**Kick-off: twin-motor fixed-wing camera drone**

Inspection contractors and land managers want an unarmed aircraft that shows dikes, fields and fence lines by live video. They fly it themselves, often every working day, and they mend it themselves. We plan for 2,000 a year.

**What it must do**
- One person launches and recovers it on rough grass, with no runway and no launching gear. Stall speed is at most 12 m/s at full load.
- It flies for 0.6 h on one charge from a four-cell, 14.8 V lithium pack, which is what customers charge today.
- It carries up to 0.1 kg of camera equipment at the nose and still balances.
- The pilot sees airspeed and position on the video picture. Loss of the control link stops both motors.

**Limits**
- Span at most 1.4 m; take-off mass at most 2 kg, payload included.
- For the car it comes apart by hand, into pieces no larger than 900 x 500 x 250 mm.
- It withstands a 4 g pull-up at full mass and a 10 g stop on landing.
- It flies in dry weather, from 0 to 40 °C.

**What it must fit**
- Standard micro cameras: 19 mm square body, M2 holes in both sides, 14 mm lens barrel.
- Control radio at 2.4 GHz, video at 5.8 GHz.

**Repair**
- A broken wing or propeller is changed in the field within 10 minutes, with pocket tools at most. Motors and servos may wait for the workshop.

We have the usual shop for small aircraft: machining, routing, laser cutting, printing, composite lay-up, wire and tube work and electronics assembly. Outside suppliers do mouldings, castings, pressings and extrusions, and sell drive, radio and hardware parts.

## Design

### What a hand throw and a grass landing demand

I size everything at the 2 kg limit, a weight of 19.6 N. With a lift coefficient of 1.2, a wing of 0.23 m² stalls at √(2 x 19.6 / (1.225 x 0.23 x 1.2)) = 10.8 m/s, inside the 12 m/s allowed. At 4 g each removable wing panel lifts about 34 N. In a 10 g stop a 425 g battery pushes with 42 N.

### Span, and a wing that comes off

A 0.9 m wing would travel in one piece, but for the same area its induced drag at a given speed is (1.2/0.9)² = 1.8 times as high, and that costs flight time. I take 1,200 mm, with a chord from 222 mm at the root to 168 mm at the tip, and split the wing at the fuselage.

### Where the propellers go

Propellers behind the wing would sweep past the thrower's hand on release. In front of it they pull the aircraft away from the hand, and the nose camera still looks out ahead of both discs. The motor axes stand 182 mm from the centreline, which leaves 35 mm between blade tips and fuselage. The thrower must therefore hold the belly, not the sides. A slipping hand could still meet a running blade, so the flight controller needs a launch lock. Neither that nor its accelerometer is in the design yet. From arming on, it must keep both motors stopped until the accelerometer has felt the push of the throw and then 0.2 s of free flight. After a throw at 6 m/s the aircraft is by then 1.2 m on and has sunk at most 0.2 m. It is still below its stall speed: 26 N needs at least another (10.8 - 6)/13 = 0.37 s, so the height lost has to be worked out. A swing that the hand brakes again must leave the motors stopped. Thrust comes late, so the delay and the throw have to be tested at 2 kg, and the lock before that with propellers off.

Wheels would catch in rough grass, so the aircraft lands on a PET skid under the belly. The 7-inch propellers clear the belly line by only 2 mm; 8-inch ones would reach about 10 mm below it. Motors are cut before touchdown, but blades can still strike. That stays open: they must fold or the skid must be deeper, unless the buyer agrees to blades as wearing parts.

### Thrust and flight time

Each propeller gives 13 N standing, so 26 N pulls 19.6 N of weight. A 1,100 rpm/V motor gives 8.7 mN m per ampere, or 0.187 N m at 21.5 A; the propeller takes 0.18 N m. The 30 A speed controllers cover that current. The propellers turn in opposite directions, so their torques cancel.

At 16 m/s and an assumed lift-to-drag ratio of 8, cruise takes 19.6/8 x 16 = 39 W. At 50% drive efficiency that is 78 W, plus about 6 W for electronics. Using 80% of a 4.5 Ah pack gives 53 Wh, or 89 W over 0.6 h. A 3.3 Ah pack would give only 65 W.

### Balance with and without payload

A payload of 0.1 kg at the nose sits about 250 mm ahead of the balance point. Ballast would waste mass, so the battery slides instead. Two plywood stops leave it 67 mm of travel, and a strap and rubber pads hold it where the aircraft balances, 50 to 65 mm behind the leading edge.

### Dense foam, hollowed out

Light bead foam at 45 g/l, moulded solid, would weigh less. Foam of 150 g/l resists crushing far better, which matters for an airframe that is gripped, thrown and landed on its belly. I choose the dense foam and hollow it: fuselage sides are 4.5 mm on formers, upper wing skins 3.5 mm on ribs. Glued covers close the wings from below. The cavities also carry the wiring.

At 2,000 a year the foam moulds are justified. They ask for draft, mostly 2°, and for pockets that open along the direction in which the mould parts. The fuselage parts on its centre plane, so the tail leads and the static hose are laid in before it closes.

### Carrying the wing's bending past the foam

An 8 x 6 mm carbon tube crosses the fuselage and slides 138 mm into a 10 mm socket in each panel. At 4 g the moment at the fuselage frame is 34 N x 0.288 m = 9.8 N m. The tube's section modulus is 34.4 mm³, so it sees 285 MPa, about half of what a 600 MPa tube carries. The 8 x 7 mm outer spar sees about 180 MPa where it leaves its socket.

Two 2 mm plywood frames line the battery bay and take the wing's shear. The battery tray, deck and stops tab into them and make a box. Plywood is laser-cut, so this box needs no tooling.

A 4 mm rear spar sets each wing's angle in a slot. One thumbscrew per side, inside the bay, draws the nylon root rib against the frame. A keyed connector mates as the wing slides home.

### Control surfaces and their servos

Four equal servos of 0.25 N m stall torque keep one spare for all positions. The 4 g case means flying at twice the stall speed, 21.6 m/s, where dynamic pressure is 286 Pa. With a hinge-moment coefficient of 0.5 the elevator needs 0.5 x 286 x 0.35 x 0.048² = 0.12 N m; its 10 mm arm and 12 mm horn lever give 0.30 N m at stall. Each aileron needs 0.10 N m and gets about 0.40 N m.

The elevator servo sits in the fuselage, 120 mm ahead of its hinge, and works through a 1.6 mm wire. Polyester tape replaces pinned hinges and has no play.

### Motor mounts

Foam gives screws nothing to hold. A glass-filled nylon firewall spreads the load over the nacelle, and an aluminium plate carries the motor. The plate's four screws stand outside the motor bell, so they can be reached from the front.

### Power, signals and air

The battery's XT60 plug is the isolator. A power board feeds each motor through a 30 A fuse and has separate converters for servos, logic and video. The 46 A peak stays under the plug's 60 A. The flight controller sits above it on silicone grommets, and adds airspeed from the pitot tube and position from the satellite receiver to the picture.

The 2.4 GHz receiver lies on the left wing; the 5.8 GHz aerial leans to the right. Since flights are dry, I leave the speed controllers in open pockets under the nacelles, and cool the fuselage through side inlets.

### Order of assembly and repair

The plywood box goes into the right fuselage half with the fin and tail leads, and the left half closes over it. Nose, tailplane and boards follow. The wings are finished on the bench, slid on and screwed. Propellers come after the controls, motor cut and launch lock are tested.

To change a wing, the user opens the front hatch, unplugs the battery, turns out one thumbscrew and pulls. On the left, the radio receiver's lead must also be unplugged under the rear hatch, and the receiver moved to the new wing.

### Check against the brief

- **Span:** met, 1,200 mm of 1,400 mm allowed.
- **Transport size:** met, against 900 x 500 x 250 mm. The fuselage with its tail is 805 x 424 x 220 mm; a wing with its motor and propeller is about 568 x 290 x 160 mm.
- **Mass:** met by estimate, to be weighed. My own goal is 1,400 g. The dense foam brings the estimate to about 1,610 g without wires, so I miss that goal. With payload it is 1,710 g, which leaves 290 g for wires and glue under the 2 kg limit.
- **Launch and recovery by one person on grass:** open until the launch lock exists, then to be tested at 2 kg, with the lock holding the motors until 0.2 s after release. The hand must stay under the belly, between the propellers.
- **Stall speed:** 10.8 m/s worked out; to be tested.
- **Flight time:** 84 W needed against 89 W available at 2 kg. This is tight and to be tested. The sum leaves out the climb and a cold pack; if it falls short, the pack must grow.
- **Payload and balance:** an estimated 50 to 53 mm with 0.1 kg added, near the forward limit; to be tested.
- **4 g pull-up:** the carbon tubes hold by calculation; foam skins and glue lines are to be tested.
- **10 g landing:** to be tested. The propellers are the weak spot, and need folding blades or more ground clearance first, unless the buyer agrees to blades as wearing parts.
- **Supply, camera and radio bands:** met, with a four-cell 14.8 V pack, a 19 mm camera with M2 side screws and 14 mm barrel, and 2.4 and 5.8 GHz modules.
- **Airspeed and position on the picture:** provided for; to be tested.
- **Motor cut on loss of link:** to be tested on every aircraft, with propellers off.
- **Temperature:** to be tested at 0 and 40 °C.
- **Field repair:** a wing needs no tool and a propeller one 8 mm spanner; the time is to be tested. Servos are glued in and motor leads have no plugs, so both are workshop jobs.
- **Daily use:** not shown; wear of hinge tapes, wing plugs and skid is to be tested.
- **Volume:** the moulds and laser cutting suit 2,000 a year.

design.py (build123d, millimetres) builds the pieces and their assembly, and ends with product, the parts list, where each made piece names the folder of its shop programs. Its other words: bodies: what moves as one, the first standing still; joins: how the copies of a body hold; joints: a tree, each at 0 in the pose drawn; stops: copies that meet at the end of a range; loops: pins that close a linkage; cables: drawn only; order: each copy with the way it comes from, and how far; show: about six seconds of the product at work; yearly: how many are made in a year; spec: the ratings, loads, sizes and flows of such a product; drives: what moves each axis; tools: tool points with their payload; balances: it walks, flies, swims or balances. Part 1 of 3:

FILE: design.py
"""Twin-motor fixed-wing camera drone. x runs to the aircraft's left, y aft from the wing's leading edge, z up from the belly."""
import math
from bisect import bisect
from functools import cache
from itertools import accumulate, pairwise

from build123d import *


DRAFT = 2  # degrees, on foam
HARD_DRAFT = 1  # degrees, on plastics
LEAD_IN = 0.4  # chamfer where one piece enters another
EDGE = 3  # thickness of every trailing edge

# Fuselage: y, half width, belly, crown, fullness above, fullness below
FUSELAGE = [
    (-172, 51, 7, 76, 3.2, 4),
    (-143, 53.5, 4, 84, 3.2, 4),
    (-100, 56.5, -1, 93, 3.2, 3.8),
    (-40, 58, -1, 103, 3.2, 3.5),
    (42, 57, -1, 112, 3.2, 3.4),
    (110, 54, -1, 111, 2.6, 3.3),
    (180, 48, 5, 102, 2.4, 3),
    (250, 40, 11, 90, 2.4, 2.7),
    (330, 32, 17, 77, 2.5, 2.6),
    (420, 25, 23, 67, 2.8, 2.8),
    (480, 20, 26, 63, 3, 3),
    (532, 15, 28, 59, 3, 3),
]
WAIST = 0.45  # the widest line, as a share of the depth
NOSE_JOINT, TAIL_END = FUSELAGE[0][0], FUSELAGE[-1][0]
# Nose: y, right side, left side, belly, crown, fullness above, fullness below
NOSE = [
    (-205, 3, 50, 24, 70, 3.6, 3.6),
    (-203, -16, 50.3, 20, 70.5, 3.5, 3.7),
    (-198, -32, 50.5, 15, 71, 3.4, 3.8),
    (-190, -43, 50.7, 11, 72.5, 3.3, 4),
    (-181, -48, 50.9, 8, 74, 3.2, 4),
    (NOSE_JOINT, -51, 51, 7, 76, 3.2, 4),
]
NOSE_FACE = NOSE[0][0]
# The airframe is sized and balanced for foam of 150 g/l, so its walls are thin and its wings hollow; bead foam of 45 g/l would be moulded solid
SIDE_WALL, FLOOR_WALL, SPINE_WALL, WING_WALL = 4.5, 6, 8, 3.5
FORMERS = (-164, -99, -31, 39, 100)  # ribs in the bay
BULKHEADS, FORMER_THICK, BULKHEAD_THICK = (163, 280, 397), 5, 8
BAY_HALF, BAY_FLOOR, BAY_ROOF, BAY_END, NOSE_ROOF = 36, 14, 94, BULKHEADS[0] - BULKHEAD_THICK / 2, 67.5
HATCH_FRONT, HATCH_REAR, HATCH_SEAT, HATCH_SLOPE, HATCH_HALF = -143, 42, 74, 8, 40
HATCH_LENGTH = (HATCH_REAR - HATCH_FRONT) / math.cos(math.radians(HATCH_SLOPE))
HATCH_TAPER, HATCH_NOSE, HATCH_LEDGE = (9, 38), 1.5, 3.5  # its front corners, across and along; its front edge; what the bolt holds
GRIP_X, GRIP_Y, GRIP_SIZE = 11.5, 30, (13, 20)  # hollows for finger and thumb
TONGUE_WIDTH, TONGUE_REACH, TONGUE_DEPTH = 31, 10, 14
LID_END, LID_SEAT, LID_SLOPE, LID_HALF, LID_LEDGE = 148, 101, 5, 34, 4  # the rear hatch, over the boards
LID_LENGTH = (LID_END - HATCH_REAR) / math.cos(math.radians(LID_SLOPE))
LID_TONGUE, LID_NOTCH = (24, 7, 4), (44, 4, 1.5)  # width, length, height
BRIDGE_END, MAGNET_Y, MAGNET = 60, 11, (8, 2)  # the crosspiece between the hatches, and its magnet
PEGS = [(-99, 7), (100, 7), (163, 20), (280, 30), (280, 69), (397, 36)]  # y, z
PEG_D, PEG_HEIGHT = 4, 4
FRAME_PEGS, FRAME_PEG_D = [(FORMERS[3], 58), (FORMERS[1], 35)], 5  # they locate the side frames
LONGERONS = [((150, 7), (420, 27.5)), ((175, 97.5), (390, 64))]  # y and z of both ends
LONGERON_D = 3
DUCT_Z = 51  # way for the tail leads and the cooling air
INLET_Y, INLET_Z, INLET_RAMP, INLET_MOUTH, INLET_FLOOR = 14, 48, 32, (13, 18), 49  # a flush air inlet in each side, under the wing
GPS_X, GPS_Y, GPS_SEAT, GPS_SIZE = 5, 84, 13.5, (34, 36, 14)  # on the rear hatch, from its seat
GPS_LEAD = (13, 61)
ANTENNA_Y, ANTENNA_D = BULKHEADS[0], 5

# Wing, measured in its chord plane
SPAN, ROOT_X, ROOT_CHORD, TIP_CHORD, TIP_ROUND = 1200, 72, 222, 168, 26
WING_Z, INCIDENCE = 78, 1
TAPER = (ROOT_CHORD - TIP_CHORD) / (SPAN / 2 - ROOT_X)
FLAT_REAR, TOP_SLOPE, BELLY_SLOPE = 62, 8.5, 2  # the straight rear of the section
RIB = 1.5  # root rib's thickness
# Root fairing: x, leading edge, trailing edge, thickness as a share of the root's
FAIRING = [(24, -72, 234, 1.3), (44, -48, 228, 1.19), (56, -26, 225, 1.11), (64, -9, 223, 1.05), (ROOT_X, 0, ROOT_CHORD, 1)]
MOTOR_X, MOTOR_Z = 182, 12.5  # the propellers' tips pass 2 above the belly
# Nacelle: y, half width, belly, crown
NACELLE = [(-10, 24.5, -11.5, 36), (5, 25, -13.5, 35.5), (30, 24, -15, 31.5), (60, 20, -13.5, 26), (90, 13, -9, 19), (115, 5, -3, 11)]
NACELLE_FACE = NACELLE[0][0]
SPAR_Y, SPAR_Z, SOCKET_D, SOCKET_BORE, SOCKET_END, SPAR_END = 56, 5.1, 10, 8.2, 250, 480
JOINER_D, JOINER_BORE, JOINER_LENGTH, SPAR_BORE = 8, 6, 420, 7
SPAR_START = JOINER_LENGTH / 2 + 0.5  # the outer spar's end stops the joiner
REAR_SPAR_Y, REAR_SPAR_Z, REAR_SPAR_D, REAR_SPAR_END = 118, 2.5, 4, 440
LOCK_Y, LOCK_Z, LOCK_D, LOCK_WALL = 20, 3, 11, 2.5  # boss for the wing's thumbscrew, and the wall that its nut pulls against
LOCK_NUT = (7, 4, 3.2)  # ISO 4032 M4
LOCK_CORE = 5.5  # the boss's bore behind the nut
POWER_Y, POWER_PORT, SIGNAL_Y, SIGNAL_D, PORT_Z = 39, (12, 7), 74, 9, 4  # ways for the wing's leads
WING_PLUG, WING_PLUG_NOSE, WING_PLUG_BODY, WING_PLUG_FLANGE, WING_SOCKET_BODY = (17, 8), 6, 8, 11, 13  # the connector at the root
CROSSING_X, CROSSING_DEPTH = 93, 2.6  # where the aileron's lead passes under the spar
FAIRING_CELLS = [(64, 95, 14, 13), (124, 156, 11, 7)]  # from y, to y, and the ceiling at both
COVER_ROOT, COVER_TIP, COVER_FRONT, WEB = 78, 572, 9, 3  # the panel that closes the wing from below
COVER_RELIEF = 1.6
WING_RIBS = (COVER_ROOT + 1, 160, 204, 322, 376, SPAR_END + 3, COVER_TIP - 1)
ESC_SIZE, ESC_Y, ESC_SEAT = (18, 34, 7), 30, -6
RECEIVER_X, RECEIVER_Y, RECEIVER_SEAT, RECEIVER_SIZE = 137, 38, 15, (17, 30, 7)

TAIL_Z, TAIL_THICK, TAIL_SPAN, TAIL_ROUND, TAIL_ROOT_LEAD, TAIL_TIP_LEAD, ELEVATOR_Y = 40, 8.5, 424, 30, 434, 470, 535
FIN_THICK, FIN_FOOT, FIN_TOP, FIN_ROUND, FIN_ROOT_LEAD, FIN_TIP_LEAD, RUDDER_Y = 14, 49, 220, 38, 412, 504, 550
STRIP, TAIL_STRIP_Y, FIN_STRIP_Y, ELEVATOR_STRIP_Y = (1, 4), 500, 520, 5  # carbon strips
TAIL_STRIP_LENGTH, FIN_STRIP_LENGTH = 340, 130

# Control surfaces: length, chord, thickness at the hinge
AILERON, ELEVATOR, RUDDER = (302, 48, 12), (350, 48, TAIL_THICK), (116, 45, FIN_THICK)
AILERON_X, RUDDER_Z = 361, 123  # their middles
AILERON_THROW, ELEVATOR_THROW, RUDDER_THROW = 25, 20, 20
HINGE_GAP, HINGE_LAND, END_GAP, BEVEL = 0.5, 1.5, 1.2, 32  # the gap lies on each side of the hinge line
TAPE_HALF, TAPE_THICK = 8, 0.05
HORN_SEAT, HORN_HEIGHT, HORN_THICK, HORN_FOOT, HORN_TONGUE = 17, 12, 2, (10, 16, 1.5), (8, 11.5)
HORN_GRIP, HORN_PRONG, HORN_BARB = 5.5, 1.3, 0.5  # foam between foot and backing plate; the tongue's two barbed prongs
BACKING = (10, 13, 1.5)
# The long rod buckles at 43 N; its servo stalls at 25 N
ROD_D, ROD_BEND, ROD_JOG, ROD_HOOK, ROD_HOLE, SHORT_ROD, LONG_ROD = 1.6, 3.2, 8.8, 3, 1.7, 63, 126
STOPPER_OFFSET, STOPPER_STEM = 3.4, 2  # from the horn's middle to the rod
SERVO_FRONT, SERVO_BACK, SERVO_WIDTH, SERVO_DEPTH, SERVO_BOSS, SERVO_EAR, SERVO_EAR_Z = -17, 6, 12, 28, 4, 4.5, -10  # 12 g servo
ARM_Z, ARM_THICK, ARM_HOLES = 2.5, 2, (10, 15)
ARM_LAND = 1  # countersunk from both faces to this land, a hole passes the rod's bends, which need 1.65

# Drive
PROP_R, HUB_D, HUB_THICK, SHAFT_D = 89, 13, 7, 5  # 7 x 4 inch, on the standard M5 seat
# Blade: radius, width, thickness, pitch angle, height of the face's middle
BLADE = [(4, 8, 3, 14, 1.5), (12, 11, 2.7, 23, 1.6), (22, 15, 2.2, 27, 1.8), (35, 19, 1.8, 23, 2.1), (48, 20, 1.5, 18.5, 2.4), (62, 18, 1.2, 14.5, 2.7), (76, 14.5, 1, 12, 2.9), (85, 11, 0.8, 11, 3), (PROP_R, 6, 0.7, 10, 3)]
BLADE_EDGE = 0.3  # thickness of its trailing edge
MOTOR_D, MOTOR_LENGTH, MOTOR_BASE = 28, 30, 7
MOTOR_HOLES = [(9.5, 0), (-9.5, 0), (0, 8), (0, -8)]  # M3 on the standard 16 x 19 pattern
MOUNT_D, MOUNT_SCREW_R, PLATE_THICK, FIREWALL_DEPTH, FIREWALL_WALL = 46, 19, 1.52, 8.5, 1.6
MOUNT_SCREWS = (45, 135, 225, 315)  # degrees
KEY_SIDE, KEY_LENGTH, PHASE_R, SLEEVE = 14, 16, 18, 8

# Camera and pitot
CAMERA_X, CAMERA_Z, BEZEL_D, BEZEL_THICK, BEZEL_SKIRT, LENS_D = 28, 48, 41, 2.4, 33, 14
SKIRT_LENGTH, SKIRT_GRIP = 11, 1
CAMERA_SIDE, CAMERA_SCREW_DEPTH = 19, 17  # standard micro camera
PITOT_X, PITOT_Z, PITOT_D, PITOT_FLOOR, PITOT_TIP = -30, 43, 4, -190, -210
HOSE_D, NIPPLE_D, NIPPLE_LENGTH = 2, 1.3, 5  # silicone hose of 1 bore
STATIC_X, STATIC_Y, STATIC_Z, STATIC_D, STATIC_SHANK = 50.6, 140, 48, 8, 5  # flush static port in the right side

# Plywood box and what it carries
PLY, FLOOR_Z, TAB, PLY_PLAY = 2, 22, 14, 0.3
FRAME_X = BAY_HALF - PLY
TRAY, TRAY_TABS, DECK, DECK_TABS = (-160, 47), (-135, -60, 15), (49, 155), (66, 138)
STOPS, STOP_HEIGHT, STOP_TAB, STOP_FOOT = (-153, 41), 24, 12, 30  # between them the battery's middle goes from y -89 to -23
BATTERY_SIZE, BATTERY_Y, PAD_THICK = (46, 125, 38), -77, 1
PAD = (5, 170, PAD_THICK, 2)  # width, length, thickness, corner radius
STRAP_Y, STRAP_STEP, STRAP_WIDTH, STRAP_THICK = -80, 38, 22, 1.5
STACK_Y, STACK_PITCH, STACK_HOLE, BOARD_THICK, SPACER, STANDOFF = 81, 30.5, 3.2, 1.6, 6, 15  # standard 30.5 flight controller pattern
GROMMET_D, GROMMET_NECK, GROMMET_BORE, GROMMET_HEIGHT = 8, 5.5, 4, 5  # as squeezed by its shoulder screw
DAMPER = (GROMMET_HEIGHT - BOARD_THICK) / 2
POWER_BOARD, CONTROL_BOARD = (-27, 27, -34, 49), (-27, 27, -26, 33)  # x and y limits about the pattern's middle
STACK_HOLES = [(a * STACK_PITCH / 2, b * STACK_PITCH / 2) for a in (-1, 1) for b in (-1, 1)]
XT30, XT60 = (10.2, 5.2), (15.6, 8.2)  # standard plugs
XT30_POLES, XT60_POLES = {"minus": -2.5, "plus": 2.5}, {"minus": -3.6, "plus": 3.6}  # along y; the keyed end is minus
POWER_SOCKETS = [(12, 42), (-12, 42)]  # behind the flight controller, with 19 free on both sides
CONTROL_PORTS = {"power": (0, 27), "usb": (19.5, 27.5), "video": (23.2, -13), "receiver": (23.2, -2), "camera": (-23.2, -13), "satellite": (-23.2, -2), "airspeed": (-23.2, 9.5)}
POWER_PORTS = {"controller": (0, 27), "plus": (-6.5, -30), "minus": (6.5, -30)}
HEADER_Y, HEADER_PITCH, HEADER_WAYS = 15.5, 2.54, 6
SKID, SKID_Y = (32, 190, 0.3, 12), 8
VIDEO_X, VIDEO_SIZE, SENSOR_X, SENSOR_SIZE, MODULE_Y = 14, (36, 23, 8), -19, (22, 16, 9), 143

WING = Location((0, 0, WING_Z), (-INCIDENCE, 0, 0))
TAIL = Pos(0, 0, TAIL_Z)
FIN = Plane((0, 0, 0), x_dir=(0, 0, 1), z_dir=(-1, 0, 0)).location
HATCH_SHUT = Location((0, HATCH_FRONT, HATCH_SEAT), (HATCH_SLOPE, 0, 0))
LID = Location((0, HATCH_REAR, LID_SEAT), (-LID_SLOPE, 0, 0))
BOTTOM = (Align.CENTER, Align.CENTER, Align.MIN)
TOP = (Align.CENTER, Align.CENTER, Align.MAX)


def tan(degrees):
    return math.tan(math.radians(degrees))


def polar(radius, degrees):
    return radius * math.cos(math.radians(degrees)), radius * math.sin(math.radians(degrees))


def oblong(u0, u1, v0, v1):
    return [(u0, v0), (u1, v0), (u1, v1), (u0, v1)]


def about(u, v, width, height):
    return oblong(u - width / 2, u + width / 2, v - height / 2, v + height / 2)


def spot(place, *xyz):
    """A point of a placed piece, in the frame that it is placed in."""
    return (place * Pos(*xyz)).position


def outline(plane, corners, radius=0):
    """A face with rounded corners on a plane."""
    if sum(a[0] * b[1] - a[1] * b[0] for a, b in pairwise([*corners, corners[0]])) < 0:
        corners = corners[::-1]
    face = Face(Wire.make_polygon([(u, v, 0) for u, v in corners]))
    return plane * (face.fillet_2d(radius, face.vertices()) if radius else face)


def prism(plane, corners, depth, radius=0, draft=DRAFT):
    """A pocket or boss that narrows along the plane's normal."""
    with BuildPart() as part:
        extrude(outline(plane, corners, radius), depth, dir=plane.z_dir, taper=draft)
    return part.part.solid()


def pin(plane, u, v, d, length, draft=0.5):
    """A core pin or peg that is d across at its tip."""
    return Solid.make_cone(d / 2 + length * tan(draft), d / 2, length, plane.shift_origin(plane.from_local_coords((u, v, 0))))


def eased(rows, count):
    """Rows at even steps, on curves that pass through the given ones and never overshoot them."""
    steps = [max(abs(v - u) for u, v in zip(a, b)) for a, b in pairwise(rows)]
    run = [0, *accumulate(steps)]
    rates = [[(v - u) / h for u, v in zip(a, b)] for (a, b), h in zip(pairwise(rows), steps)]
    slopes = [rates[0], *([2 * p * q / (p + q) if p * q > 0 else 0 for p, q in zip(a, b)] for a, b in pairwise(rates)), rates[-1]]
    out = []
    for i in range(count):
        s = run[-1] * i / (count - 1)
        k = min(bisect(run, s), len(steps)) - 1
        t, h = (s - run[k]) / steps[k], steps[k]
        out.append([(1 + 2 * t) * (1 - t) ** 2 * a + t * (1 - t) ** 2 * h * p + t * t * (3 - 2 * t) * b + t * t * (t - 1) * h * q for a, b, p, q in zip(rows[k], rows[k + 1], slopes[k], slopes[k + 1])])
    return out


def hoop(y, x0, x1, z0, z1, above, below, waist=None, half=False):
    """A rounded section across y. It falls away from its crown and keel by the draft; half gives its left side only."""
    waist = z0 + WAIST * (z1 - z0) if waist is None else waist
    points = []
    for angle in range(-90, 91 if half else 270, 15):
        c, s = polar(1, angle)
        full, high = (above, z1 - waist) if s > 0 else (below, waist - z0)
        r = (abs(c) ** full + abs(s) ** full) ** (-1 / full)
        across = (x1 - x0) / 2 * r * c
        points.append(Vector((x0 + x1) / 2 + across, y, waist + (high * r - abs(across) * tan(DRAFT)) * s))
    if not half:
        return Wire([Edge.make_spline(points, periodic=True, parameters=list(range(len(points) + 1)))])
    pace = (x1 - x0) / 2 * math.radians(15)
    ways = [Vector(side, 0, tan(DRAFT)) * pace for side in (1, -1)]
    return Wire([Edge.make_spline(points, ways, parameters=list(range(len(points))), scale=False), Edge.make_line(points[-1], points[0])])


def chord(x):
    return ROOT_CHORD - TAPER * (x - ROOT_X)


def aerofoil(x, lead=0, trail=None, full=1):
    """The wing's cambered section at x; full scales its thickness."""
    trail, size = chord(x) if trail is None else trail, chord(x)
    front, edges, ends = trail - FLAT_REAR - lead, [], []
    for side, slope, nose, (at, crown) in ((1, TOP_SLOPE, 0.043, (0.16, 0.12)), (-1, BELLY_SLOPE, 0.028, (0.1, 0.043))):
        rear = EDGE / 2 + FLAT_REAR * tan(slope)
        poles = [(0, nose * size), (at * (trail - lead), crown * size), (0.7 * front, rear + 0.3 * front * tan(slope)), (front, rear)]
        poles = [Vector(x, lead + y, side * (EDGE / 2 + (z - EDGE / 2) * full)) for y, z in poles]
        ends.append(Vector(x, trail, side * EDGE / 2))
        edges += [Edge.make_bezier(Vector(x, lead, 0), *poles), Edge.make_line(poles[-1], ends[-1])]
    return Wire([*edges, Edge.make_line(*ends)])


def tail_section(x, lead, hinge, trail, thick):
    """A symmetric section: a round nose, flat to the hinge, then a wedge."""
    nose, edges = 0.4 * (hinge - lead), []
    for z in (thick / 2, -thick / 2):
        corners = [Vector(x, lead + nose, z), Vector(x, hinge, z), Vector(x, trail, math.copysign(EDGE / 2, z))]
        edges += [Edge.make_bezier((x, lead, 0), (x, lead, 0.7 * z), (x, lead + 0.4 * nose, z), corners[0]), *(Edge.make_line(a, b) for a, b in pairwise(corners))]
    return Wire([*edges, Edge.make_line((x, trail, EDGE / 2), (x, trail, -EDGE / 2))])


def tip_steps(end, length):
    """Stations round a tip: where each lies, and how much of the section is left there."""
    return [(end - length + length * polar(1, a)[1] / polar(1, 75)[1], polar(1, a)[0]) for a in range(0, 76, 15)]


class Control:
    """A control surface with its servo and linkage, in the frame of its hinge: X along it, Y aft, Z toward the tape.
    side: 1 if the horn stands on the taped face, else -1; way: the end of X that the servo's shaft points to."""

    def __init__(self, name, parent, hinge, size, throw, angle, horn_x, side, way, axis, arm, slope=0):
        self.name, self.parent, self.hinge, self.size, self.throw, self.angle = name, parent, hinge, size, throw, angle
        self.horn_x, self.side, self.way, self.axis, self.arm, self.slope = horn_x, side, way, axis, arm, slope
        self.wedge = math.degrees(math.atan((size[2] - EDGE) / size[1]))
        self.droop = slope or self.wedge / 2
        self.frame = parent * hinge
        self.rod_x = horn_x + way * STOPPER_OFFSET
        self.arm_x = self.rod_x - way * ROD_JOG / 2
        self.servo = self.across(self.arm_x - way * ARM_Z, axis, (1, 0))

    def across(self, x, at, toward):
        """A place whose Z is parallel to the hinge and whose X points toward (y, z)."""
        return Plane((x, *at), x_dir=(0, *toward), z_dir=(self.way, 0, 0)).location

    def seat(self):
        """Where the horn sits on the surface."""
        if self.side > 0:
            return Pos(self.horn_x, HORN_SEAT, 0)
        return Pos(self.horn_x, HORN_SEAT, HORN_SEAT * tan(self.wedge) - self.size[2]) * Rot(self.wedge, 0, 0) * Rot(0, 180, 0)

    def back_seat(self):
        """Where the backing plate sits: sunk into the other face, parallel to the horn's foot."""
        return self.seat() * Pos(0, 0, -HORN_GRIP) * Rot(0, 180, 0)

    def eye(self, angle):
        """y and z of the horn's hole."""
        return tuple(spot(Rot(angle - self.droop, 0, 0) * self.seat(), 0, -HORN_SEAT, HORN_HEIGHT))[1:]

    def crank(self, angle):
        """The servo arm's direction that puts the surface at this angle."""
        rod = math.dist(self.eye(0), (self.axis[0], self.axis[1] + self.side * self.arm))
        y, z = self.eye(angle)
        reach = math.dist((y, z), self.axis)
        return math.degrees(math.atan2(z - self.axis[1], y - self.axis[0]) + self.side * math.acos((self.arm**2 + reach**2 - rod**2) / (2 * self.arm * reach)))

    def place(self, piece):
        surface, eye = Rot(self.angle - self.droop, 0, 0), self.eye(self.angle)
        arm = polar(self.arm, self.crank(self.angle))
        hook = (self.axis[0] + arm[0], self.axis[1] + arm[1])
        run = (eye[0] - hook[0], eye[1] - hook[1])
        return self.frame * {
            "surface": surface,
            "horn": surface * self.seat(),
            "backing": surface * self.back_seat(),
            "servo": self.servo,
            "arm": self.across(self.arm_x - self.way * ARM_Z, self.axis, arm),
            "rod": self.across(self.arm_x, hook, run),
            "stopper": self.across(self.rod_x, eye, run),
        }[piece]

    def cut_out(self, beyond=0):
        """Room for the surface in the fixed piece; beyond carries it on past the lower end."""
        length, width, thick = self.size
        low = thick + 4
        grow = low * tan(DRAFT)
        half = length / 2 + END_GAP + grow
        return self.hinge * prism(Plane.XY.offset(-low), oblong(-half - beyond, half, -HINGE_GAP - grow, width + 12), low + 3)

    def servo_pocket(self):
        """Room for a servo that lies on its side, with its ears and the swing of its arm."""
        play, deep = 0.6, 16
        front, back, ear0, ear1 = SERVO_FRONT - play, SERVO_BACK + play, SERVO_EAR_Z - play, SERVO_EAR_Z + 2 + play
        corners = [(-SERVO_DEPTH - play, front), (ear0, front), (ear0, front - SERVO_EAR), (ear1, front - SERVO_EAR), (ear1, front), (7, front), (7, 14), (-2, 14), (-2, back), (ear1, back), (ear1, back + SERVO_EAR), (ear0, back + SERVO_EAR), (ear0, back), (-SERVO_DEPTH - play, back)]
        mouth = Plane(self.servo.position + Vector(0, 0, SERVO_WIDTH / 2 - deep))
        return self.hinge * prism(mouth, [(self.way * u, v) for u, v in corners], deep)


def aileron_hinge(side):
    return Plane((side * AILERON_X, chord(AILERON_X) - AILERON[1], EDGE / 2 + AILERON[1] * tan(TOP_SLOPE)), x_dir=(1, -side * TAPER, 0), z_dir=(0, 0, 1)).location


LEFT_AILERON = Control("left aileron", WING, aileron_hinge(1), AILERON, AILERON_THROW, 16, 0, -1, 1, (-57, -8), ARM_HOLES[1], TOP_SLOPE)
RIGHT_AILERON = Control("right aileron", WING, aileron_hinge(-1), AILERON, AILERON_THROW, 0, 0, -1, -1, (-57, -8), ARM_HOLES[1], TOP_SLOPE)
PITCH = Control("elevator", TAIL, Pos(0, ELEVATOR_Y, TAIL_THICK / 2), ELEVATOR, ELEVATOR_THROW, 18, 38, 1, 1, (-120, -4), ARM_HOLES[0])
YAW = Control("rudder", FIN, Pos(RUDDER_Z, RUDDER_Y, FIN_THICK / 2), RUDDER, RUDDER_THROW, -15, -26, -1, 1, (-57, -9), ARM_HOLES[1])
CONTROLS = [LEFT_AILERON, RIGHT_AILERON, PITCH, YAW]


def fuselage_loft(half):
    return Solid.make_loft([hoop(y, -w, w, *rest, half=half) for y, w, *rest in eased(FUSELAGE, 30)])


@cache
def fuselage_skin():
    """The left half's outside, with the wing's root fairing."""
    with BuildPart() as skin:
        add(fuselage_loft(half=True))
        add(WING * Solid.make_loft([aerofoil(*row) for row in eased(FAIRING, 7)]))
        split(bisect_by=Plane.XY.offset(SKID[2]))  # a flat for the skid
    return skin.part.solid()


def in_wing(y, z):
    """y and z of a point of the wing's chord plane."""
    return tuple(spot(WING, 0, y, z))[1:]


def longeron_place(ends):
    (y0, z0), (y1, z1) = ends
    return Plane((0, y0, z0), x_dir=(1, 0, 0), z_dir=(0, y1 - y0, z1 - z0)), math.dist(*ends)


@cache
def fuselage_cells():
    """The room inside the shell, in cells between formers and bulkheads."""
    rows = [(y, w - SIDE_WALL + 0.5, z0 + (FLOOR_WALL if y < BAY_END else SPINE_WALL), z1 - SPINE_WALL, *full) for y, w, z0, z1, *full in FUSELAGE[:-2]]
    room = Pos(-0.5, 0, 0) * Solid.make_loft([hoop(y, -w, w, *rest, half=True) for y, w, *rest in eased(rows, 24)])
    walls = [(y, FORMER_THICK) for y in FORMERS] + [(y, BULKHEAD_THICK) for y in BULKHEADS]
    cells = []
    for (front, a), (rear, b) in pairwise(walls):
        front, rear = front + a / 2, rear - b / 2 - 0.5
        if rear < HATCH_REAR:
            top = [(y, HATCH_SEAT + (y - HATCH_FRONT) * tan(HATCH_SLOPE) - 6) for y in (rear, front)]
        elif rear < LID_END:
            top = [(rear, BAY_ROOF - 3), (front, BAY_ROOF - 3)]
        elif front < LID_END:
            top = [(rear, BAY_ROOF - 12), (front, BAY_ROOF - 3)]
        else:
            top = [(rear, 120), (front, 120)]
        cell = room & prism(Plane.YZ.offset(-1), [(front, -5), (rear, -5), *top], 60, draft=1)
        if front < INLET_Y < rear:  # a pad carries the inlet's ramp
            cell -= prism(from_outside(60), about(INLET_RAMP / 2 - INLET_Y - 4, INLET_Z, INLET_RAMP, INLET_MOUTH[1] + 8), 63.5 - INLET_FLOOR, 3)
        cells.append(cell.solid())
    return cells


def from_outside(x):
    """A plane beside the left half that faces the middle; its u and v are -y and z."""
    return Plane((x, 0, 0), x_dir=(0, -1, 0), z_dir=(-1, 0, 0))


def cheek(half):
    """What narrows an opening of this half width at the front of the bay."""
    across, along = HATCH_TAPER
    corners = [(half - 1.25 * across, -0.25 * along), (half + 0.1 * across, -0.25 * along), (half + 0.1 * across, 1.1 * along)]
    return HATCH_SHUT * prism(Plane.XY.offset(-10), corners, 70, draft=0)


def frame_pegs():
    return [pin(from_outside(BAY_HALF + 1), -y, z, FRAME_PEG_D - 0.4, PLY + 0.8, 5) for y, z in FRAME_PEGS]


def lid_seat():
    """The rear hatch's recess and opening, the slot for its tongue and the seat of its magnet."""
    split, sag = Plane.YZ.offset(-1), (LID_HALF + 1) * tan(1)
    width, length, height = LID_TONGUE
    return [
        LID * prism(split, oblong(-3, LID_LENGTH, -sag, 25), LID_HALF + 1, draft=1),
        prism(split, oblong(BRIDGE_END, LID_END - 1.5, BAY_ROOF - 20, LID_SEAT + 2), LID_HALF - LID_LEDGE + 1, draft=1),
        LID * prism(split, oblong(LID_LENGTH - 4, LID_LENGTH + length, -1, height + 0.3), width / 2 + 2, draft=1),
        LID * Solid.make_cylinder(MAGNET[0] / 2 + 0.05, MAGNET[1] + 1, Plane((0, MAGNET_Y, -MAGNET[1]))),
    ]


@cache
def fuselage_hollows(side):
    """What the core forms in a half, drawn as for the left one."""
    split, through = Plane.YZ.offset(-1), Plane.YZ.offset(BAY_HALF - 4)
    sky, seat = 125, HATCH_SEAT - (HATCH_HALF + 1) * tan(DRAFT) - tan(HATCH_SLOPE)
    bay = [(NOSE_JOINT - 8, BAY_FLOOR), (BAY_END, BAY_FLOOR), (BAY_END, BAY_ROOF - 26), (BAY_END - 36, BAY_ROOF - 3), (BAY_END - 70, BAY_ROOF), (HATCH_REAR, BAY_ROOF), (HATCH_REAR, sky), (HATCH_FRONT + 6, sky), (HATCH_FRONT + 6, NOSE_ROOF), (NOSE_JOINT - 8, NOSE_ROOF)]
    recess = [(HATCH_FRONT - 1, seat), (HATCH_REAR, seat + (HATCH_REAR - HATCH_FRONT + 1) * tan(HATCH_SLOPE)), (HATCH_REAR, sky + 3), (HATCH_FRONT - 1, sky + 3)]
    reach = ROOT_X - BAY_HALF + 6
    hollows = [
        prism(split, bay, BAY_HALF + 1, 3) - cheek(BAY_HALF) - frame_pegs(),
        prism(split, recess, HATCH_HALF + 1) - cheek(HATCH_HALF),
        *fuselage_cells(),
        prism(split, about(288, DUCT_Z, 266, 12), 6, 3),
        prism(split, oblong(BULKHEADS[-1] + 8, TAIL_STRIP_Y - 10, TAIL_Z, FIN_FOOT + 2), 3, 1),  # way for the rudder's lead
        *(prism(split, about(y, DUCT_Z, 14, high), deep, 3) for y, high, deep in ((BULKHEADS[0], 46, 31), (BULKHEADS[1], 22, 21))),
        prism(through, about(INLET_Y + INLET_MOUTH[0] / 2, INLET_Z, *(v + 1.5 for v in INLET_MOUTH)), 29, 3),  # mouth of the air inlet
        prism(Plane.YZ.offset(25), about(225, 38, 44, 12), 26, 4),  # air outlet
        HATCH_SHUT * prism(split, oblong(-22.5, 3, 0.7, 20), 9),  # seat of the latch
        *lid_seat(),
        Solid.make_cylinder(ANTENNA_D / 2 + 0.05, 45, Plane((0, ANTENNA_Y, DUCT_Z + 15))),
        TAIL * Solid.make_loft([tail_section(x, tail_lead(x) - 0.2, TAIL_END + 5, TAIL_END + 10, TAIL_THICK + play) for x, play in ((-1, 0.6), (28, 0))], True),
        FIN * Solid.make_loft([tail_section(z, fin_lead(z) - 0.1, TAIL_END + 5, TAIL_END + 10, FIN_THICK + 0.1) for z in (FIN_FOOT, FIN_FOOT + 28)], True),
        pin(through, *in_wing(SPAR_Y, SPAR_Z), JOINER_D + 0.4, reach),
        pin(through, *in_wing(REAR_SPAR_Y, REAR_SPAR_Z), REAR_SPAR_D + 0.4, reach),
        pin(through, *in_wing(LOCK_Y, LOCK_Z), LOCK_D + 1.3, reach),
        prism(through, about(*in_wing(POWER_Y, PORT_Z), *(v + 1.5 for v in POWER_PORT)), reach, 3, 1),
        *(WING * prism(through, [(y0, -2), (y1, -1), (y1, top1 + 1), (y0, top0 + 1)], reach - 2 - WING_WALL, 3, 1) for y0, y1, top0, top1 in FAIRING_CELLS),
    ]
    for ends in LONGERONS:
        plane, length = longeron_place(ends)
        hollows.append(Solid.make_cylinder(LONGERON_D / 2 + 0.05, length + 1, plane.offset(-0.5)))
    if side < 0:
        hollows += [pin(split, y, z, PEG_D + 0.1, PEG_HEIGHT + 1.3, 8) for y, z in PEGS]
    return hollows


def fuselage_pegs():
    return [pin(from_outside(1), -y, z, PEG_D, PEG_HEIGHT + 1, 8) for y, z in PEGS]


def elevator_servo_pocket():
    """Formed from outside in the left half: the case, its ears and a way for its lead."""
    at = PITCH.place("servo").position
    mouth = Plane((at.X, 0, 0), x_dir=(0, 1, 0), z_dir=(-1, 0, 0))

    def step(front, back, width, depth):
        play = 0.05 + depth * tan(1)
        return prism(mouth, oblong(at.Y + front - play, at.Y + back + play, -at.Z - width / 2 - play, -at.Z + width / 2 + play), depth, draft=1)

    return [step(SERVO_FRONT, SERVO_BACK, SERVO_WIDTH, SERVO_DEPTH), step(SERVO_FRONT - SERVO_EAR, SERVO_BACK + SERVO_EAR, SERVO_WIDTH + 1, -SERVO_EAR_Z), step(SERVO_FRONT - 16, SERVO_FRONT + 2, 5, SERVO_DEPTH - 1)]


def fuselage_recesses(side):
    """What the cavity forms from outside: the inlet's ramp, the wing socket's pocket, and the servo's pocket or the static port's seat."""
    front, half, play = INLET_Y - INLET_RAMP, INLET_MOUTH[1] / 2 - 1, 0.1 + 2 * (WING_SOCKET_BODY + 1) * tan(1)
    plan = prism(from_outside(60), [(-front, INLET_Z - 3), (-front, INLET_Z + 3), (-INLET_Y - 3, INLET_Z + half), (-INLET_Y - 3, INLET_Z - half)], 14)
    slope = prism(Plane.XY, [(58.5, front - 1), (INLET_FLOOR - 1, INLET_Y + 4), (62, INLET_Y + 4), (62, front - 1)], 2 * INLET_Z, draft=0)
    socket = WING * prism(from_outside(ROOT_X + 1), about(-POWER_Y, PORT_Z, *(v + play for v in WING_PLUG)), WING_SOCKET_BODY + 1, draft=1)
    static = [pin(from_outside(STATIC_X + 4), -STATIC_Y, STATIC_Z, d, depth) for d, depth in ((STATIC_D + 0.2, 4), (PITOT_D + 0.05, 10))]
    return [(plan & slope).solid(), socket, *(elevator_servo_pocket() if side > 0 else static)]


def make_left_fuselage():
    with BuildPart() as half:
        add(fuselage_skin())
        for hollow in fuselage_hollows(1) + fuselage_recesses(1):
            add(hollow, mode=Mode.SUBTRACT)
        add(fuselage_pegs())
    return half.part


def make_right_fuselage():
    with BuildPart() as half:
        add(fuselage_skin())
        for hollow in fuselage_hollows(-1) + fuselage_recesses(-1):
            add(hollow, mode=Mode.SUBTRACT)
        mirror(about=Plane.YZ, mode=Mode.REPLACE)
    return half.part


def facing_forward(y):
    """A plane across the aircraft whose u and v are x and z."""
    return Plane.XZ.offset(-y)


@cache
def nose_skin():
    return Solid.make_loft([hoop(*row) for row in eased(NOSE, 12)])


def nose_spigot():
    """Plugs into the front of the bay."""
    aft = Plane((0, NOSE_JOINT - 1, 0), x_dir=(1, 0, 0), z_dir=(0, 1, 0))
    return prism(aft, oblong(0.2 - BAY_HALF, BAY_HALF - 0.2, 1.4 - NOSE_ROOF, -BAY_FLOOR - 1.4), 8, 4)


def nose_hollows():
    """Formed from behind: room for the camera's lead and the pitot's hose."""
    back = facing_forward(NOSE_JOINT + 10)
    return [
        prism(back, oblong(-30, 30, BAY_FLOOR + 6.5, NOSE_ROOF - 6.5), 24, 5),
        prism(back, oblong(-17, 9, BAY_FLOOR + 10, NOSE_ROOF - 9), 33, 5),
        pin(back, PITOT_X + 2.5, PITOT_Z, 8, 21, DRAFT),
    ]


def nose_recesses():
    """Formed from the front: the pitot's dish and hole, and the camera's bore."""
    dish, face = Plane((PITOT_X, PITOT_FLOOR - 16, PITOT_Z), z_dir=(0, 1, 0)), Plane((CAMERA_X, NOSE_FACE - 1, CAMERA_Z), z_dir=(0, 1, 0))
    bore = Solid.make_cone((BEZEL_SKIRT - SKIRT_GRIP) / 2, (BEZEL_SKIRT - SKIRT_GRIP) / 2 - 0.4, NOSE_JOINT - NOSE_FACE - 3, face)
    return [Solid.make_cone(14, 6, 16, dish), Solid.make_cylinder(PITOT_D / 2 + 0.05, 27, dish), bore]


def make_nose():
    with BuildPart() as nose:
        add(nose_skin())
        add(nose_spigot())
        add(nose_hollows() + nose_recesses(), mode=Mode.SUBTRACT)
    return nose.part


def hatch_plan(depth=18):
    """The hatch's drafted sides, on its seat."""
    half, (across, along) = HATCH_HALF - 0.3, HATCH_TAPER
    left = [(half - across, HATCH_NOSE), (half, along + HATCH_NOSE), (half, HATCH_LENGTH - 1.9)]
    return prism(Plane.XY, left + [(-x, y) for x, y in reversed(left)], depth)


@cache
def hatch_skin():
    """The crown of the fuselage above the bay."""
    with BuildPart() as crown:
        add(HATCH_SHUT.inverse() * fuselage_loft(half=False))
        add(hatch_plan(), mode=Mode.INTERSECT)
    return crown.part.solid()


def hatch_keel():
    """A rib that stiffens the hatch, and the block whose tongue hooks under the roof behind the bay."""
    under, end = Plane((0, 0, 1), x_dir=(-1, 0, 0), z_dir=(0, 0, -1)), HATCH_LENGTH - 3.5
    tongue = Plane((0, 0, -TONGUE_DEPTH / 2 - 0.8), x_dir=(-1, 0, 0), z_dir=(0, 0, -1))
    half = TONGUE_WIDTH / 2
    rib = prism(under, oblong(-half - 3, half + 3, 14, end - 8), 5, 3)
    block = prism(under, oblong(-half - 0.5, half + 0.5, end - 22, end), TONGUE_DEPTH + 1, 2)
    return [rib, block, prism(tongue, oblong(-half + 0.5, half - 0.5, end - 5, end + TONGUE_REACH), TONGUE_DEPTH / 2 - 0.8, 2)]


def hatch_hollows():
    """A notch for the latch's bolt, and the grips that it is lifted by."""
    above = Plane((0, 0, 20), x_dir=(-1, 0, 0), z_dir=(0, 0, -1))
    return [prism(above, corners, 20 - HATCH_LEDGE, 2) for corners in (oblong(-6.5, 6.5, -3, 9), *(about(x, GRIP_Y, *GRIP_SIZE) for x in (GRIP_X, -GRIP_X)))]


def make_hatch():
    with BuildPart() as hatch:
        add(hatch_skin())
        add(hatch_keel())
        add(hatch_hollows(), mode=Mode.SUBTRACT)
    return hatch.part


@cache
def lid_skin():
    """The crown of the fuselage above the boards, with the tongue that hooks under the roof behind."""
    (width, length, height), half, end = LID_TONGUE, LID_HALF - 0.3, LID_LENGTH - 1
    with BuildPart() as crown:
        add(LID.inverse() * fuselage_loft(half=False))
        add(prism(Plane.XY, oblong(-half, half, 0, end), 22), mode=Mode.INTERSECT)
        add(prism(Plane.XY, oblong(-width / 2, width / 2, end - 4, end + length), height, 2))
    return crown.part.solid()


def lid_hollows():
    """Formed from below: a pocket, the magnet's seat, a notch for a fingernail and a hole that passes the satellite receiver's plug."""
    below, (width, length, height) = Plane.XY.offset(-1), LID_NOTCH
    return [
        prism(below, oblong(-24, 24, MAGNET_Y + 9, LID_LENGTH - 9), 8, 5),
        pin(below, 0, MAGNET_Y, MAGNET[0] + 0.05, MAGNET[1] + 1),
        prism(below, oblong(-width / 2, width / 2, -3, length), height + 1, 2),
        prism(below, about(*GPS_LEAD, 9, 6), 21, 2, 1),
    ]


def gps_seat():
    above = Plane((0, 0, GPS_SEAT + 8), x_dir=(1, 0, 0), z_dir=(0, 0, -1))
    return prism(above, oblong(GPS_X - GPS_SIZE[0] / 2 - 1, GPS_X + GPS_SIZE[0] / 2 + 1, -LID_LENGTH - 2, GPS_SIZE[1] / 2 + 0.6 - GPS_Y), 8, 2)


def make_rear_hatch():
    with BuildPart() as hatch:
        add(lid_skin())
        add([*lid_hollows(), gps_seat()], mode=Mode.SUBTRACT)
    return hatch.part


@cache
def wing_skin():
    """The left panel's outside, with its nacelle."""
    tip = [aerofoil(x, 20 * (1 - f), chord(x) - 20 * (1 - f), f) for x, f in tip_steps(SPAN / 2, TIP_ROUND)]
    with BuildPart() as skin:
        add(Solid.make_loft([aerofoil(ROOT_X + RIB), aerofoil(SPAN / 2 - TIP_ROUND)], True))
        add(Solid.make_loft(tip))
        add(Solid.make_loft([hoop(y, MOTOR_X - w, MOTOR_X + w, z0, z1, 2.4, 2, 0.8) for y, w, z0, z1 in eased(NACELLE, 10)]))
    return skin.part.solid()


def channel(y, z, d, start, end, low=-1):
    """A round-bottomed slot along x, open downward."""
    r = d / 2 + 0.05
    flare, (dy, dz) = (z - low) * tan(HARD_DRAFT), polar(r, HARD_DRAFT)
    with BuildPart() as slot:
        with BuildSketch(Plane.YZ.offset(start)):
            with BuildLine():
                ThreePointArc((y - dy, z + dz), (y, z + r), (y + dy, z + dz))
                Polyline((y + dy, z + dz), (y + r + flare, low), (y - r - flare, low), (y - dy, z + dz))
            make_face()
        extrude(amount=end - start)
    return slot.part.solid()


def cover_plan(play=0):
    """The cover's outline, drafted up to its seat in the chord plane."""
    step = AILERON_X - AILERON[0] / 2 - 9
    corners = [(COVER_ROOT, COVER_FRONT), (COVER_TIP, COVER_FRONT), (COVER_TIP, chord(COVER_TIP) - 55), (step, chord(step) - 55), (step, chord(step) - 42), (COVER_ROOT, chord(COVER_ROOT) - 42)]
    return prism(Plane.XY.offset(-20), corners, 20, 3, DRAFT + play)


def wing_bays():
    """The wing's cells between its ribs and the spars' webs: x at both ends, y of the front, y of the rear at both ends."""
    front, spar, rear_spar = COVER_FRONT + 3.5, SOCKET_D / 2 + WEB, REAR_SPAR_D / 2 + WEB
    for inner, outer in pairwise(WING_RIBS):
        inner, outer = inner + WEB / 2 + 1, outer - WEB / 2 - 1
        rear = [chord(x) - (46 if inner < MOTOR_X else 59) for x in (inner, outer)]
        bays = [(front, *[SPAR_Y - spar] * 2), (SPAR_Y + spar, *[REAR_SPAR_Y - rear_spar] * 2), (REAR_SPAR_Y + rear_spar, *rear)]
        if inner > SPAR_END:
            bays = [(front, *rear)]
        elif inner < AILERON_X < outer:
            bays[1] = (REAR_SPAR_Y - rear_spar - 7, *bays[1][1:])  # the servo lies behind the spar
        elif inner < MOTOR_X < outer:
            bays = bays[1:]  # the nacelle lies before it
        elif inner > AILERON_X:
            bays = bays[:2]
        yield from ((inner, outer, *bay) for bay in bays)


def wing_cells():
    room, below = Pos(0, 0, -WING_WALL) * Solid.make_loft([aerofoil(ROOT_X, -1), aerofoil(SPAN / 2, -1)], True), Plane.XY.offset(-1)
    cells = [prism(below, oblong(MOTOR_X - 15, MOTOR_X + 15, NACELLE_FACE + KEY_LENGTH + 12, SPAR_Y - SOCKET_D / 2 - WEB), 20, 3)]
    for x0, x1, y0, y1, y2 in wing_bays():
        ceiling = RECEIVER_SEAT - WING_WALL if x0 < RECEIVER_X < x1 and y0 < RECEIVER_Y < y1 else 19
        cells.append((room & prism(below, [(x0, y0), (x1, y0), (x1, y2), (x0, y1)], ceiling + 1, 3)).solid())
    return cells


def wing_pockets():
    """Open to the underside, through the cover: for the firewall's key and the servo."""
    key_top = MOTOR_Z + KEY_SIDE / 2 + 20
    key_half = KEY_SIDE / 2 + key_top * tan(0.5)
    return [prism(Plane.XY.offset(-20), oblong(MOTOR_X - key_half, MOTOR_X + key_half, NACELLE_FACE - 3, ESC_Y - ESC_SIZE[1] / 2 + 1), key_top, draft=0.5), LEFT_AILERON.servo_pocket()]


@cache
def wing_hollows():
    """Formed from below: the cover's seat, cells, spar channels and wire ways; and the aileron's cut-out."""
    start, lead = ROOT_X - 2, spot(LEFT_AILERON.hinge * LEFT_AILERON.servo, 0, 0, 3 - SERVO_DEPTH)
    return [
        cover_plan(),
        *wing_cells(),
        channel(SPAR_Y, SPAR_Z, SOCKET_D, start, SOCKET_END + 1, -9),
        channel(SPAR_Y, SPAR_Z, JOINER_D, SOCKET_END, SPAR_END + 0.5),
        channel(REAR_SPAR_Y, REAR_SPAR_Z, REAR_SPAR_D, start, REAR_SPAR_END + 1, -9),
        channel(POWER_Y, PORT_Z, POWER_PORT[0], start, MOTOR_X - 6, -9),
        prism(Plane.XY.offset(-9), oblong(start, ROOT_X + WING_PLUG_BODY + 3, POWER_Y - WING_PLUG[0] / 2 - 0.5, POWER_Y + WING_PLUG[0] / 2 + 0.5), 9.5 + PORT_Z + WING_PLUG_FLANGE / 2, draft=1),
        channel(SIGNAL_Y, PORT_Z, SIGNAL_D, CROSSING_X, lead.X, -9),
        *wing_pockets(),
        LEFT_AILERON.cut_out(),
    ]


def receiver_seat():
    return prism(Plane((0, 0, RECEIVER_SEAT + 8), x_dir=(1, 0, 0), z_dir=(0, 0, -1)), about(RECEIVER_X, -RECEIVER_Y, RECEIVER_SIZE[0] + 1, RECEIVER_SIZE[1] + 1), 8, 2)


@cache
def wing_panel():
    with BuildPart() as wing:
        add(wing_skin())
        for hollow in wing_hollows():
            add(hollow, mode=Mode.SUBTRACT)
    return wing.part


def make_left_wing():
    with BuildPart() as wing:
        add(wing_panel())
        add(receiver_seat(), mode=Mode.SUBTRACT)
    return wing.part


def make_right_wing():
    with BuildPart() as wing:
        add(wing_panel())
        mirror(about=Plane.YZ, mode=Mode.REPLACE)
    return wing.part


@cache
def cover_skin():
    return (wing_skin() & cover_plan(0.3)).solid()


def cover_hollows():
    """The speed controller's open pocket, and a way from it into the wing."""
    below = Plane.XY.offset(-20)
    return [*wing_pockets(), prism(below, about(MOTOR_X, ESC_Y, ESC_SIZE[0] + 3, ESC_SIZE[1] + 3), ESC_SEAT + 20, 2), prism(below, about(MOTOR_X - ESC_SIZE[0] / 2 - 9, POWER_Y, 21, POWER_PORT[0] + 2), 22, 2)]


def cover_reliefs():
    """Shallow pockets under the cells, where the cover is thickest, and a groove that takes the aileron's lead under the spar."""
    face = Plane((0, 0, 1), x_dir=(1, 0, 0), z_dir=(0, 0, -1))
    pockets = [prism(face, oblong(x0, x1, -min(y1, chord(x1) / 2), -y0 - 2), COVER_RELIEF + 1, 3) for x0, x1, y0, _, y1 in wing_bays() if y0 < SIGNAL_Y]
    return [*pockets, prism(face, about(CROSSING_X, -SPAR_Y - 1, 6, 28), CROSSING_DEPTH + 1, 2)]


@cache
def make_left_wing_cover():
    with BuildPart() as cover:
        add(cover_skin())
        add(cover_hollows() + cover_reliefs(), mode=Mode.SUBTRACT)
    return cover.part


def make_right_wing_cover():
    with BuildPart() as cover:
        add(make_left_wing_cover())
        mirror(about=Plane.YZ, mode=Mode.REPLACE)
    return cover.part


def tail_lead(x):
    return TAIL_ROOT_LEAD + (TAIL_TIP_LEAD - TAIL_ROOT_LEAD) * x / (TAIL_SPAN / 2 - TAIL_ROUND)


def fin_lead(z):
    return FIN_ROOT_LEAD + (FIN_TIP_LEAD - FIN_ROOT_LEAD) * (z - FIN_FOOT) / (FIN_TOP - FIN_ROUND - FIN_FOOT)


def tail_panel(root, tip, rounding, lead, hinge, size, setback):
    """A tapered panel along x with a rounded tip."""
    trail, thick = hinge + size[1], size[2]
    with BuildPart() as panel:
        add(Solid.make_loft([tail_section(x, lead(x), hinge, trail, thick) for x in (root, tip - rounding)], True))
        add(Solid.make_loft([tail_section(x, lead(x) + setback * (1 - f), hinge, trail - 8 * (1 - f), EDGE + (thick - EDGE) * f) for x, f in tip_steps(tip, rounding)]))
    return panel.part.solid()


def strip_slot(x, y, length, face):
    """A slot for a carbon strip, from a face that looks down."""
    return prism(Plane.XY.offset(face - 1), about(x, y, length + 1, STRIP[0] + 0.2), STRIP[1] + 1, draft=HARD_DRAFT)


@cache
def tailplane_skin():
    with BuildPart() as skin:
        add(tail_panel(0, TAIL_SPAN / 2, TAIL_ROUND, tail_lead, ELEVATOR_Y, ELEVATOR, 26))
        mirror(about=Plane.YZ)
    return skin.part.solid()


def tailplane_hollows():
    return [PITCH.cut_out(), strip_slot(0, TAIL_STRIP_Y, TAIL_STRIP_LENGTH, -TAIL_THICK / 2)]


def make_tailplane():
    with BuildPart() as tailplane:
        add(tailplane_skin())
        add(tailplane_hollows(), mode=Mode.SUBTRACT)
    return tailplane.part


@cache
def fin_skin():
    return tail_panel(FIN_FOOT, FIN_TOP, FIN_ROUND, fin_lead, RUDDER_Y, RUDDER, 24)


def fin_hollows():
    """The rudder's cut-out, room for the elevator, and the servo's pocket with a slot for its lead."""
    left = Plane.XY.offset(-FIN_THICK / 2 - 2)
    lead = spot(YAW.hinge * YAW.servo, SERVO_FRONT + 4, 0, 3 - SERVO_DEPTH)
    way = oblong(FIN_FOOT - 3, lead.X, lead.Y - 2.5, lead.Y + 2.5)
    return [
        YAW.cut_out(beyond=25),
        prism(left, [(FIN_FOOT - 3, TAIL_END - 3), (FIN_FOOT + 13, RUDDER_Y + 4), (FIN_FOOT - 3, RUDDER_Y + 4)], FIN_THICK + 4),
        YAW.servo_pocket(),
        prism(left, way, FIN_THICK / 2 + 3),
        strip_slot(FIN_FOOT + 3 + FIN_STRIP_LENGTH / 2, FIN_STRIP_Y, FIN_STRIP_LENGTH, -FIN_THICK / 2),
    ]


def make_fin():
    with BuildPart() as fin:
        add(fin_skin())
        add(fin_hollows(), mode=Mode.SUBTRACT)
    return fin.part


def surface_nose(control):
    """y and z of the corners at a surface's hinge: under the tape, under its land, and where its bevel ends."""
    slope = tan(control.wedge)
    bevel = (control.size[2] - HINGE_LAND + HINGE_GAP / tan(BEVEL)) / (1 / tan(BEVEL) + slope)
    return (HINGE_GAP, 0), (HINGE_GAP + 0.05, -HINGE_LAND), (bevel, bevel * slope - control.size[2])

def surface_skin(control):
    """A wedge under its taped face, bevelled at the hinge."""
    (length, width, thick), (top, land, bevel) = control.size, surface_nose(control)
    with BuildPart() as skin:
        extrude(outline(Plane.YZ, [top, (width, 0), (width - 0.1, -EDGE), bevel, land]), length / 2 + 2, both=True)
        add(prism(Plane((0, 0, 1), x_dir=(-1, 0, 0), z_dir=(0, 0, -1)), about(0, width / 2, length, 2 * width), thick + 2), mode=Mode.INTERSECT)
    return skin.part.solid()


def surface_slots(control):
    """Formed from the taped face: a slot for the horn's tongue, and one for the elevator's strip."""
    face = Plane((0, 0, 1), x_dir=(1, 0, 0), z_dir=(0, 0, -1))
    lean = control.back_seat().position.Y - HORN_SEAT
    slots = [prism(face, about(control.horn_x, -lean / 2 - HORN_SEAT, HORN_THICK + 0.4, HORN_TONGUE[0] + abs(lean) + 2 * HORN_BARB + 0.4), control.size[2] + 1, draft=0.6)]
    if control is PITCH:
        slots.append(prism(face, about(0, -ELEVATOR_STRIP_Y, TAIL_STRIP_LENGTH + 1, STRIP[0] + 0.2), STRIP[1] + 1, draft=HARD_DRAFT))
    return slots


def backing_recess(control):
    """Sinks the backing plate, so that every horn grips the same thickness."""
    seat, thick = control.back_seat(), control.size[2]
    mouth = Plane((control.horn_x, seat.position.Y + 0.4, -thick - 1 if control.side > 0 else 1), x_dir=(1, 0, 0), z_dir=(0, 0, control.side))
    return (prism(mouth, about(0, 0, BACKING[0] + 1, BACKING[1] + 2), thick, 2) & seat * prism(Plane.XY, about(0, 0, 40, 40), 20, draft=0)).solid()


def control_surface(control):
    with BuildPart() as surface:
        add(surface_skin(control))
        add([*surface_slots(control), backing_recess(control)], mode=Mode.SUBTRACT)
    return surface.part


def make_aileron():
    return control_surface(LEFT_AILERON)


def make_elevator():
    return control_surface(PITCH)


def make_rudder():
    return control_surface(YAW)


def rib_plate():
    return Solid.make_loft([aerofoil(ROOT_X), aerofoil(ROOT_X + RIB)], True)


def rib_boss():
    """Reaches through the fairing to the side frame, with a lead-in."""
    boss = pin(from_outside(ROOT_X + 0.5), -LOCK_Y, LOCK_Z, LOCK_D, ROOT_X + 0.5 - BAY_HALF, 0.7)
    return boss.chamfer(2 * LEAD_IN, None, [boss.edges().sort_by(Axis.X)[0]])


def rib_screw_hole():
    return Solid.make_cylinder(2.25, LOCK_WALL + 1, Plane((BAY_HALF - 1, LOCK_Y, LOCK_Z), z_dir=(1, 0, 0)))


def rib_nut_seat():
    return Plane((BAY_HALF + LOCK_WALL, LOCK_Y, LOCK_Z), x_dir=(0, 1, 0), z_dir=(1, 0, 0))


def rib_nut_room():
    """The boss is moulded round the nut: a wall takes the thumbscrew's pull, and a shoulder its push."""
    return prism(rib_nut_seat(), [polar(LOCK_NUT[0] / math.sqrt(3), a) for a in range(0, 360, 60)], LOCK_NUT[2], draft=0)


def rib_holes():
    """Formed from the wing's side. The boss's core pin ends on the nut."""
    face = from_outside(ROOT_X + RIB + 1)
    rounds = [pin(face, -y, z, d + 0.1, RIB + 1, 0.1) for y, z, d in ((SPAR_Y, SPAR_Z, SOCKET_D), (REAR_SPAR_Y, REAR_SPAR_Z, REAR_SPAR_D))]
    port = prism(face, about(-POWER_Y, PORT_Z, *(v + 0.15 for v in WING_PLUG)), RIB + 1, draft=HARD_DRAFT)
    windows = [prism(face, oblong(-y1, -y0, -1, top), RIB + 1, 2, HARD_DRAFT) for y0, y1, top in ((66, 110, 12), (126, 165, 6))]
    bore = pin(face, -LOCK_Y, LOCK_Z, LOCK_CORE, face.origin.X - rib_nut_seat().origin.X - LOCK_NUT[2], 2 * HARD_DRAFT)
    return [*rounds, port, *windows, bore]


def make_left_root_rib():
    with BuildPart() as rib:
        add(rib_plate())
        add(rib_boss())
        add([*rib_holes(), rib_nut_room(), rib_screw_hole()], mode=Mode.SUBTRACT)
    return rib.part


def make_right_root_rib():
    with BuildPart() as rib:
        add(make_left_root_rib())
        mirror(about=Plane.YZ, mode=Mode.REPLACE)
    return rib.part


def make_firewall():
    """A cup that takes the motor plate, with a hollow key that is glued into the nacelle."""
    with BuildPart() as firewall:
        with BuildSketch():
            Circle(MOUNT_D / 2)
        extrude(amount=FIREWALL_DEPTH, taper=HARD_DRAFT)
        with BuildSketch(Plane.XY.offset(FIREWALL_DEPTH)):
            Circle(MOUNT_D / 2 - FIREWALL_WALL)
        extrude(amount=FIREWALL_WALL - FIREWALL_DEPTH, taper=HARD_DRAFT, mode=Mode.SUBTRACT)
        fillet(firewall.edges().filter_by_position(Axis.Z, FIREWALL_WALL - 0.1, FIREWALL_WALL + 0.1).filter_by(GeomType.CIRCLE), 0.6)
        for angle in MOUNT_SCREWS:
            at = polar(MOUNT_SCREW_R, angle)
            add(pin(Plane.XY.offset(1), *at, 5.4, FIREWALL_DEPTH - 1, HARD_DRAFT))
            add(pin(Plane((*at, FIREWALL_DEPTH), z_dir=(0, 0, -1)), 0, 0, 1.7, FIREWALL_DEPTH - 1.5), mode=Mode.SUBTRACT)
        add(prism(Plane.YX, about(0, 0, KEY_SIDE, KEY_SIDE), KEY_LENGTH, 2, 0.6))
        add(prism(Plane.XY.offset(-KEY_LENGTH), about(0, 0, KEY_SIDE - 2.8, KEY_SIDE - 2.8), KEY_LENGTH, 1, 0.6), mode=Mode.SUBTRACT)
        # A sleeve takes the phase wires through the plate
        add(prism(Plane.XY.offset(1), about(0, -PHASE_R, SLEEVE, SLEEVE), FIREWALL_DEPTH + PLATE_THICK - 1, 1, 0.6))
        add(pin(Plane.XY, 0, -PHASE_R, SLEEVE - 2.6, FIREWALL_DEPTH + PLATE_THICK, 0.6), mode=Mode.SUBTRACT)
    return firewall.part


def make_motor_plate():
    with BuildPart() as plate:
        with BuildSketch():
            Circle(MOUNT_D / 2)
            Circle(3.5, mode=Mode.SUBTRACT)  # room for the shaft's clip
            with Locations(*MOTOR_HOLES):
                Circle(1.7, mode=Mode.SUBTRACT)
            with Locations(*[polar(MOUNT_SCREW_R, angle) for angle in MOUNT_SCREWS]):
                Circle(1.3, mode=Mode.SUBTRACT)
            with Locations((0, -PHASE_R - SLEEVE / 2)):  # notch for the firewall's sleeve
                RectangleRounded(SLEEVE + 0.4, 2 * SLEEVE + 0.4, 1, mode=Mode.SUBTRACT)
        extrude(amount=PLATE_THICK)
    return plate.part


def make_horn():
    """Its hole lies over the hinge line; two prongs pass through the surface and snap over the backing plate."""
    (wide, long, thick), (tongue, deep), eye = HORN_FOOT, HORN_TONGUE, (-HORN_SEAT, HORN_HEIGHT)
    inner, outer, catch = tongue / 2 - HORN_PRONG, tongue / 2, -HORN_GRIP - BACKING[2]
    prong = [(inner, 1), (inner, -deep), (outer - 0.5, -deep), (outer + HORN_BARB, catch - 0.6), (outer + HORN_BARB, catch), (outer, catch), (outer, 1)]
    with BuildPart() as horn:
        with BuildSketch(Plane.YZ):
            Polygon((1 - long / 2, 0.5), (long / 2 - 1, 0.5), (long / 2 - 1, 2.5), (eye[0] + 1, eye[1] + 2.8), (eye[0] - 1.9, eye[1] - 2.3), (1 - long / 2, 2.5), align=None)
            with Locations(eye):
                Circle(3.1)
                Circle(STOPPER_STEM / 2 + 0.1, mode=Mode.SUBTRACT)
            for way in (1, -1):
                add(outline(Plane.XY, [(way * u, v) for u, v in prong]))
        extrude(amount=HORN_THICK / 2, both=True)
        extrude(outline(Plane.YZ, oblong(-long / 2, long / 2, 0, thick)), wide / 2, both=True, taper=0.6)
    return horn.part


def make_backing_plate():
    with BuildPart() as plate:
        with BuildSketch():
            RectangleRounded(*BACKING[:2], 2)
            Rectangle(HORN_THICK + 0.2, HORN_TONGUE[0] + 0.1, mode=Mode.SUBTRACT)
        extrude(amount=BACKING[2], taper=HARD_DRAFT)
    return plate.part


def pushrod(length):
    """Wire with a Z-bend; the origin is the middle of the servo arm's hole."""
    with BuildPart() as rod:
        with BuildLine() as path:
            FilletPolyline((-ROD_BEND - ROD_HOOK, 0, -ROD_JOG / 2), (0, 0, -ROD_JOG / 2), (0, 0, ROD_JOG / 2), (length, 0, ROD_JOG / 2), radius=ROD_BEND)
        with BuildSketch(Plane((-ROD_BEND - ROD_HOOK, 0, -ROD_JOG / 2), z_dir=(1, 0, 0))):
            Circle(ROD_D / 2)
        sweep(path=path.line)
    return rod.part


def make_short_pushrod():
    return pushrod(SHORT_ROD)


def make_long_pushrod():
    return pushrod(LONG_ROD)
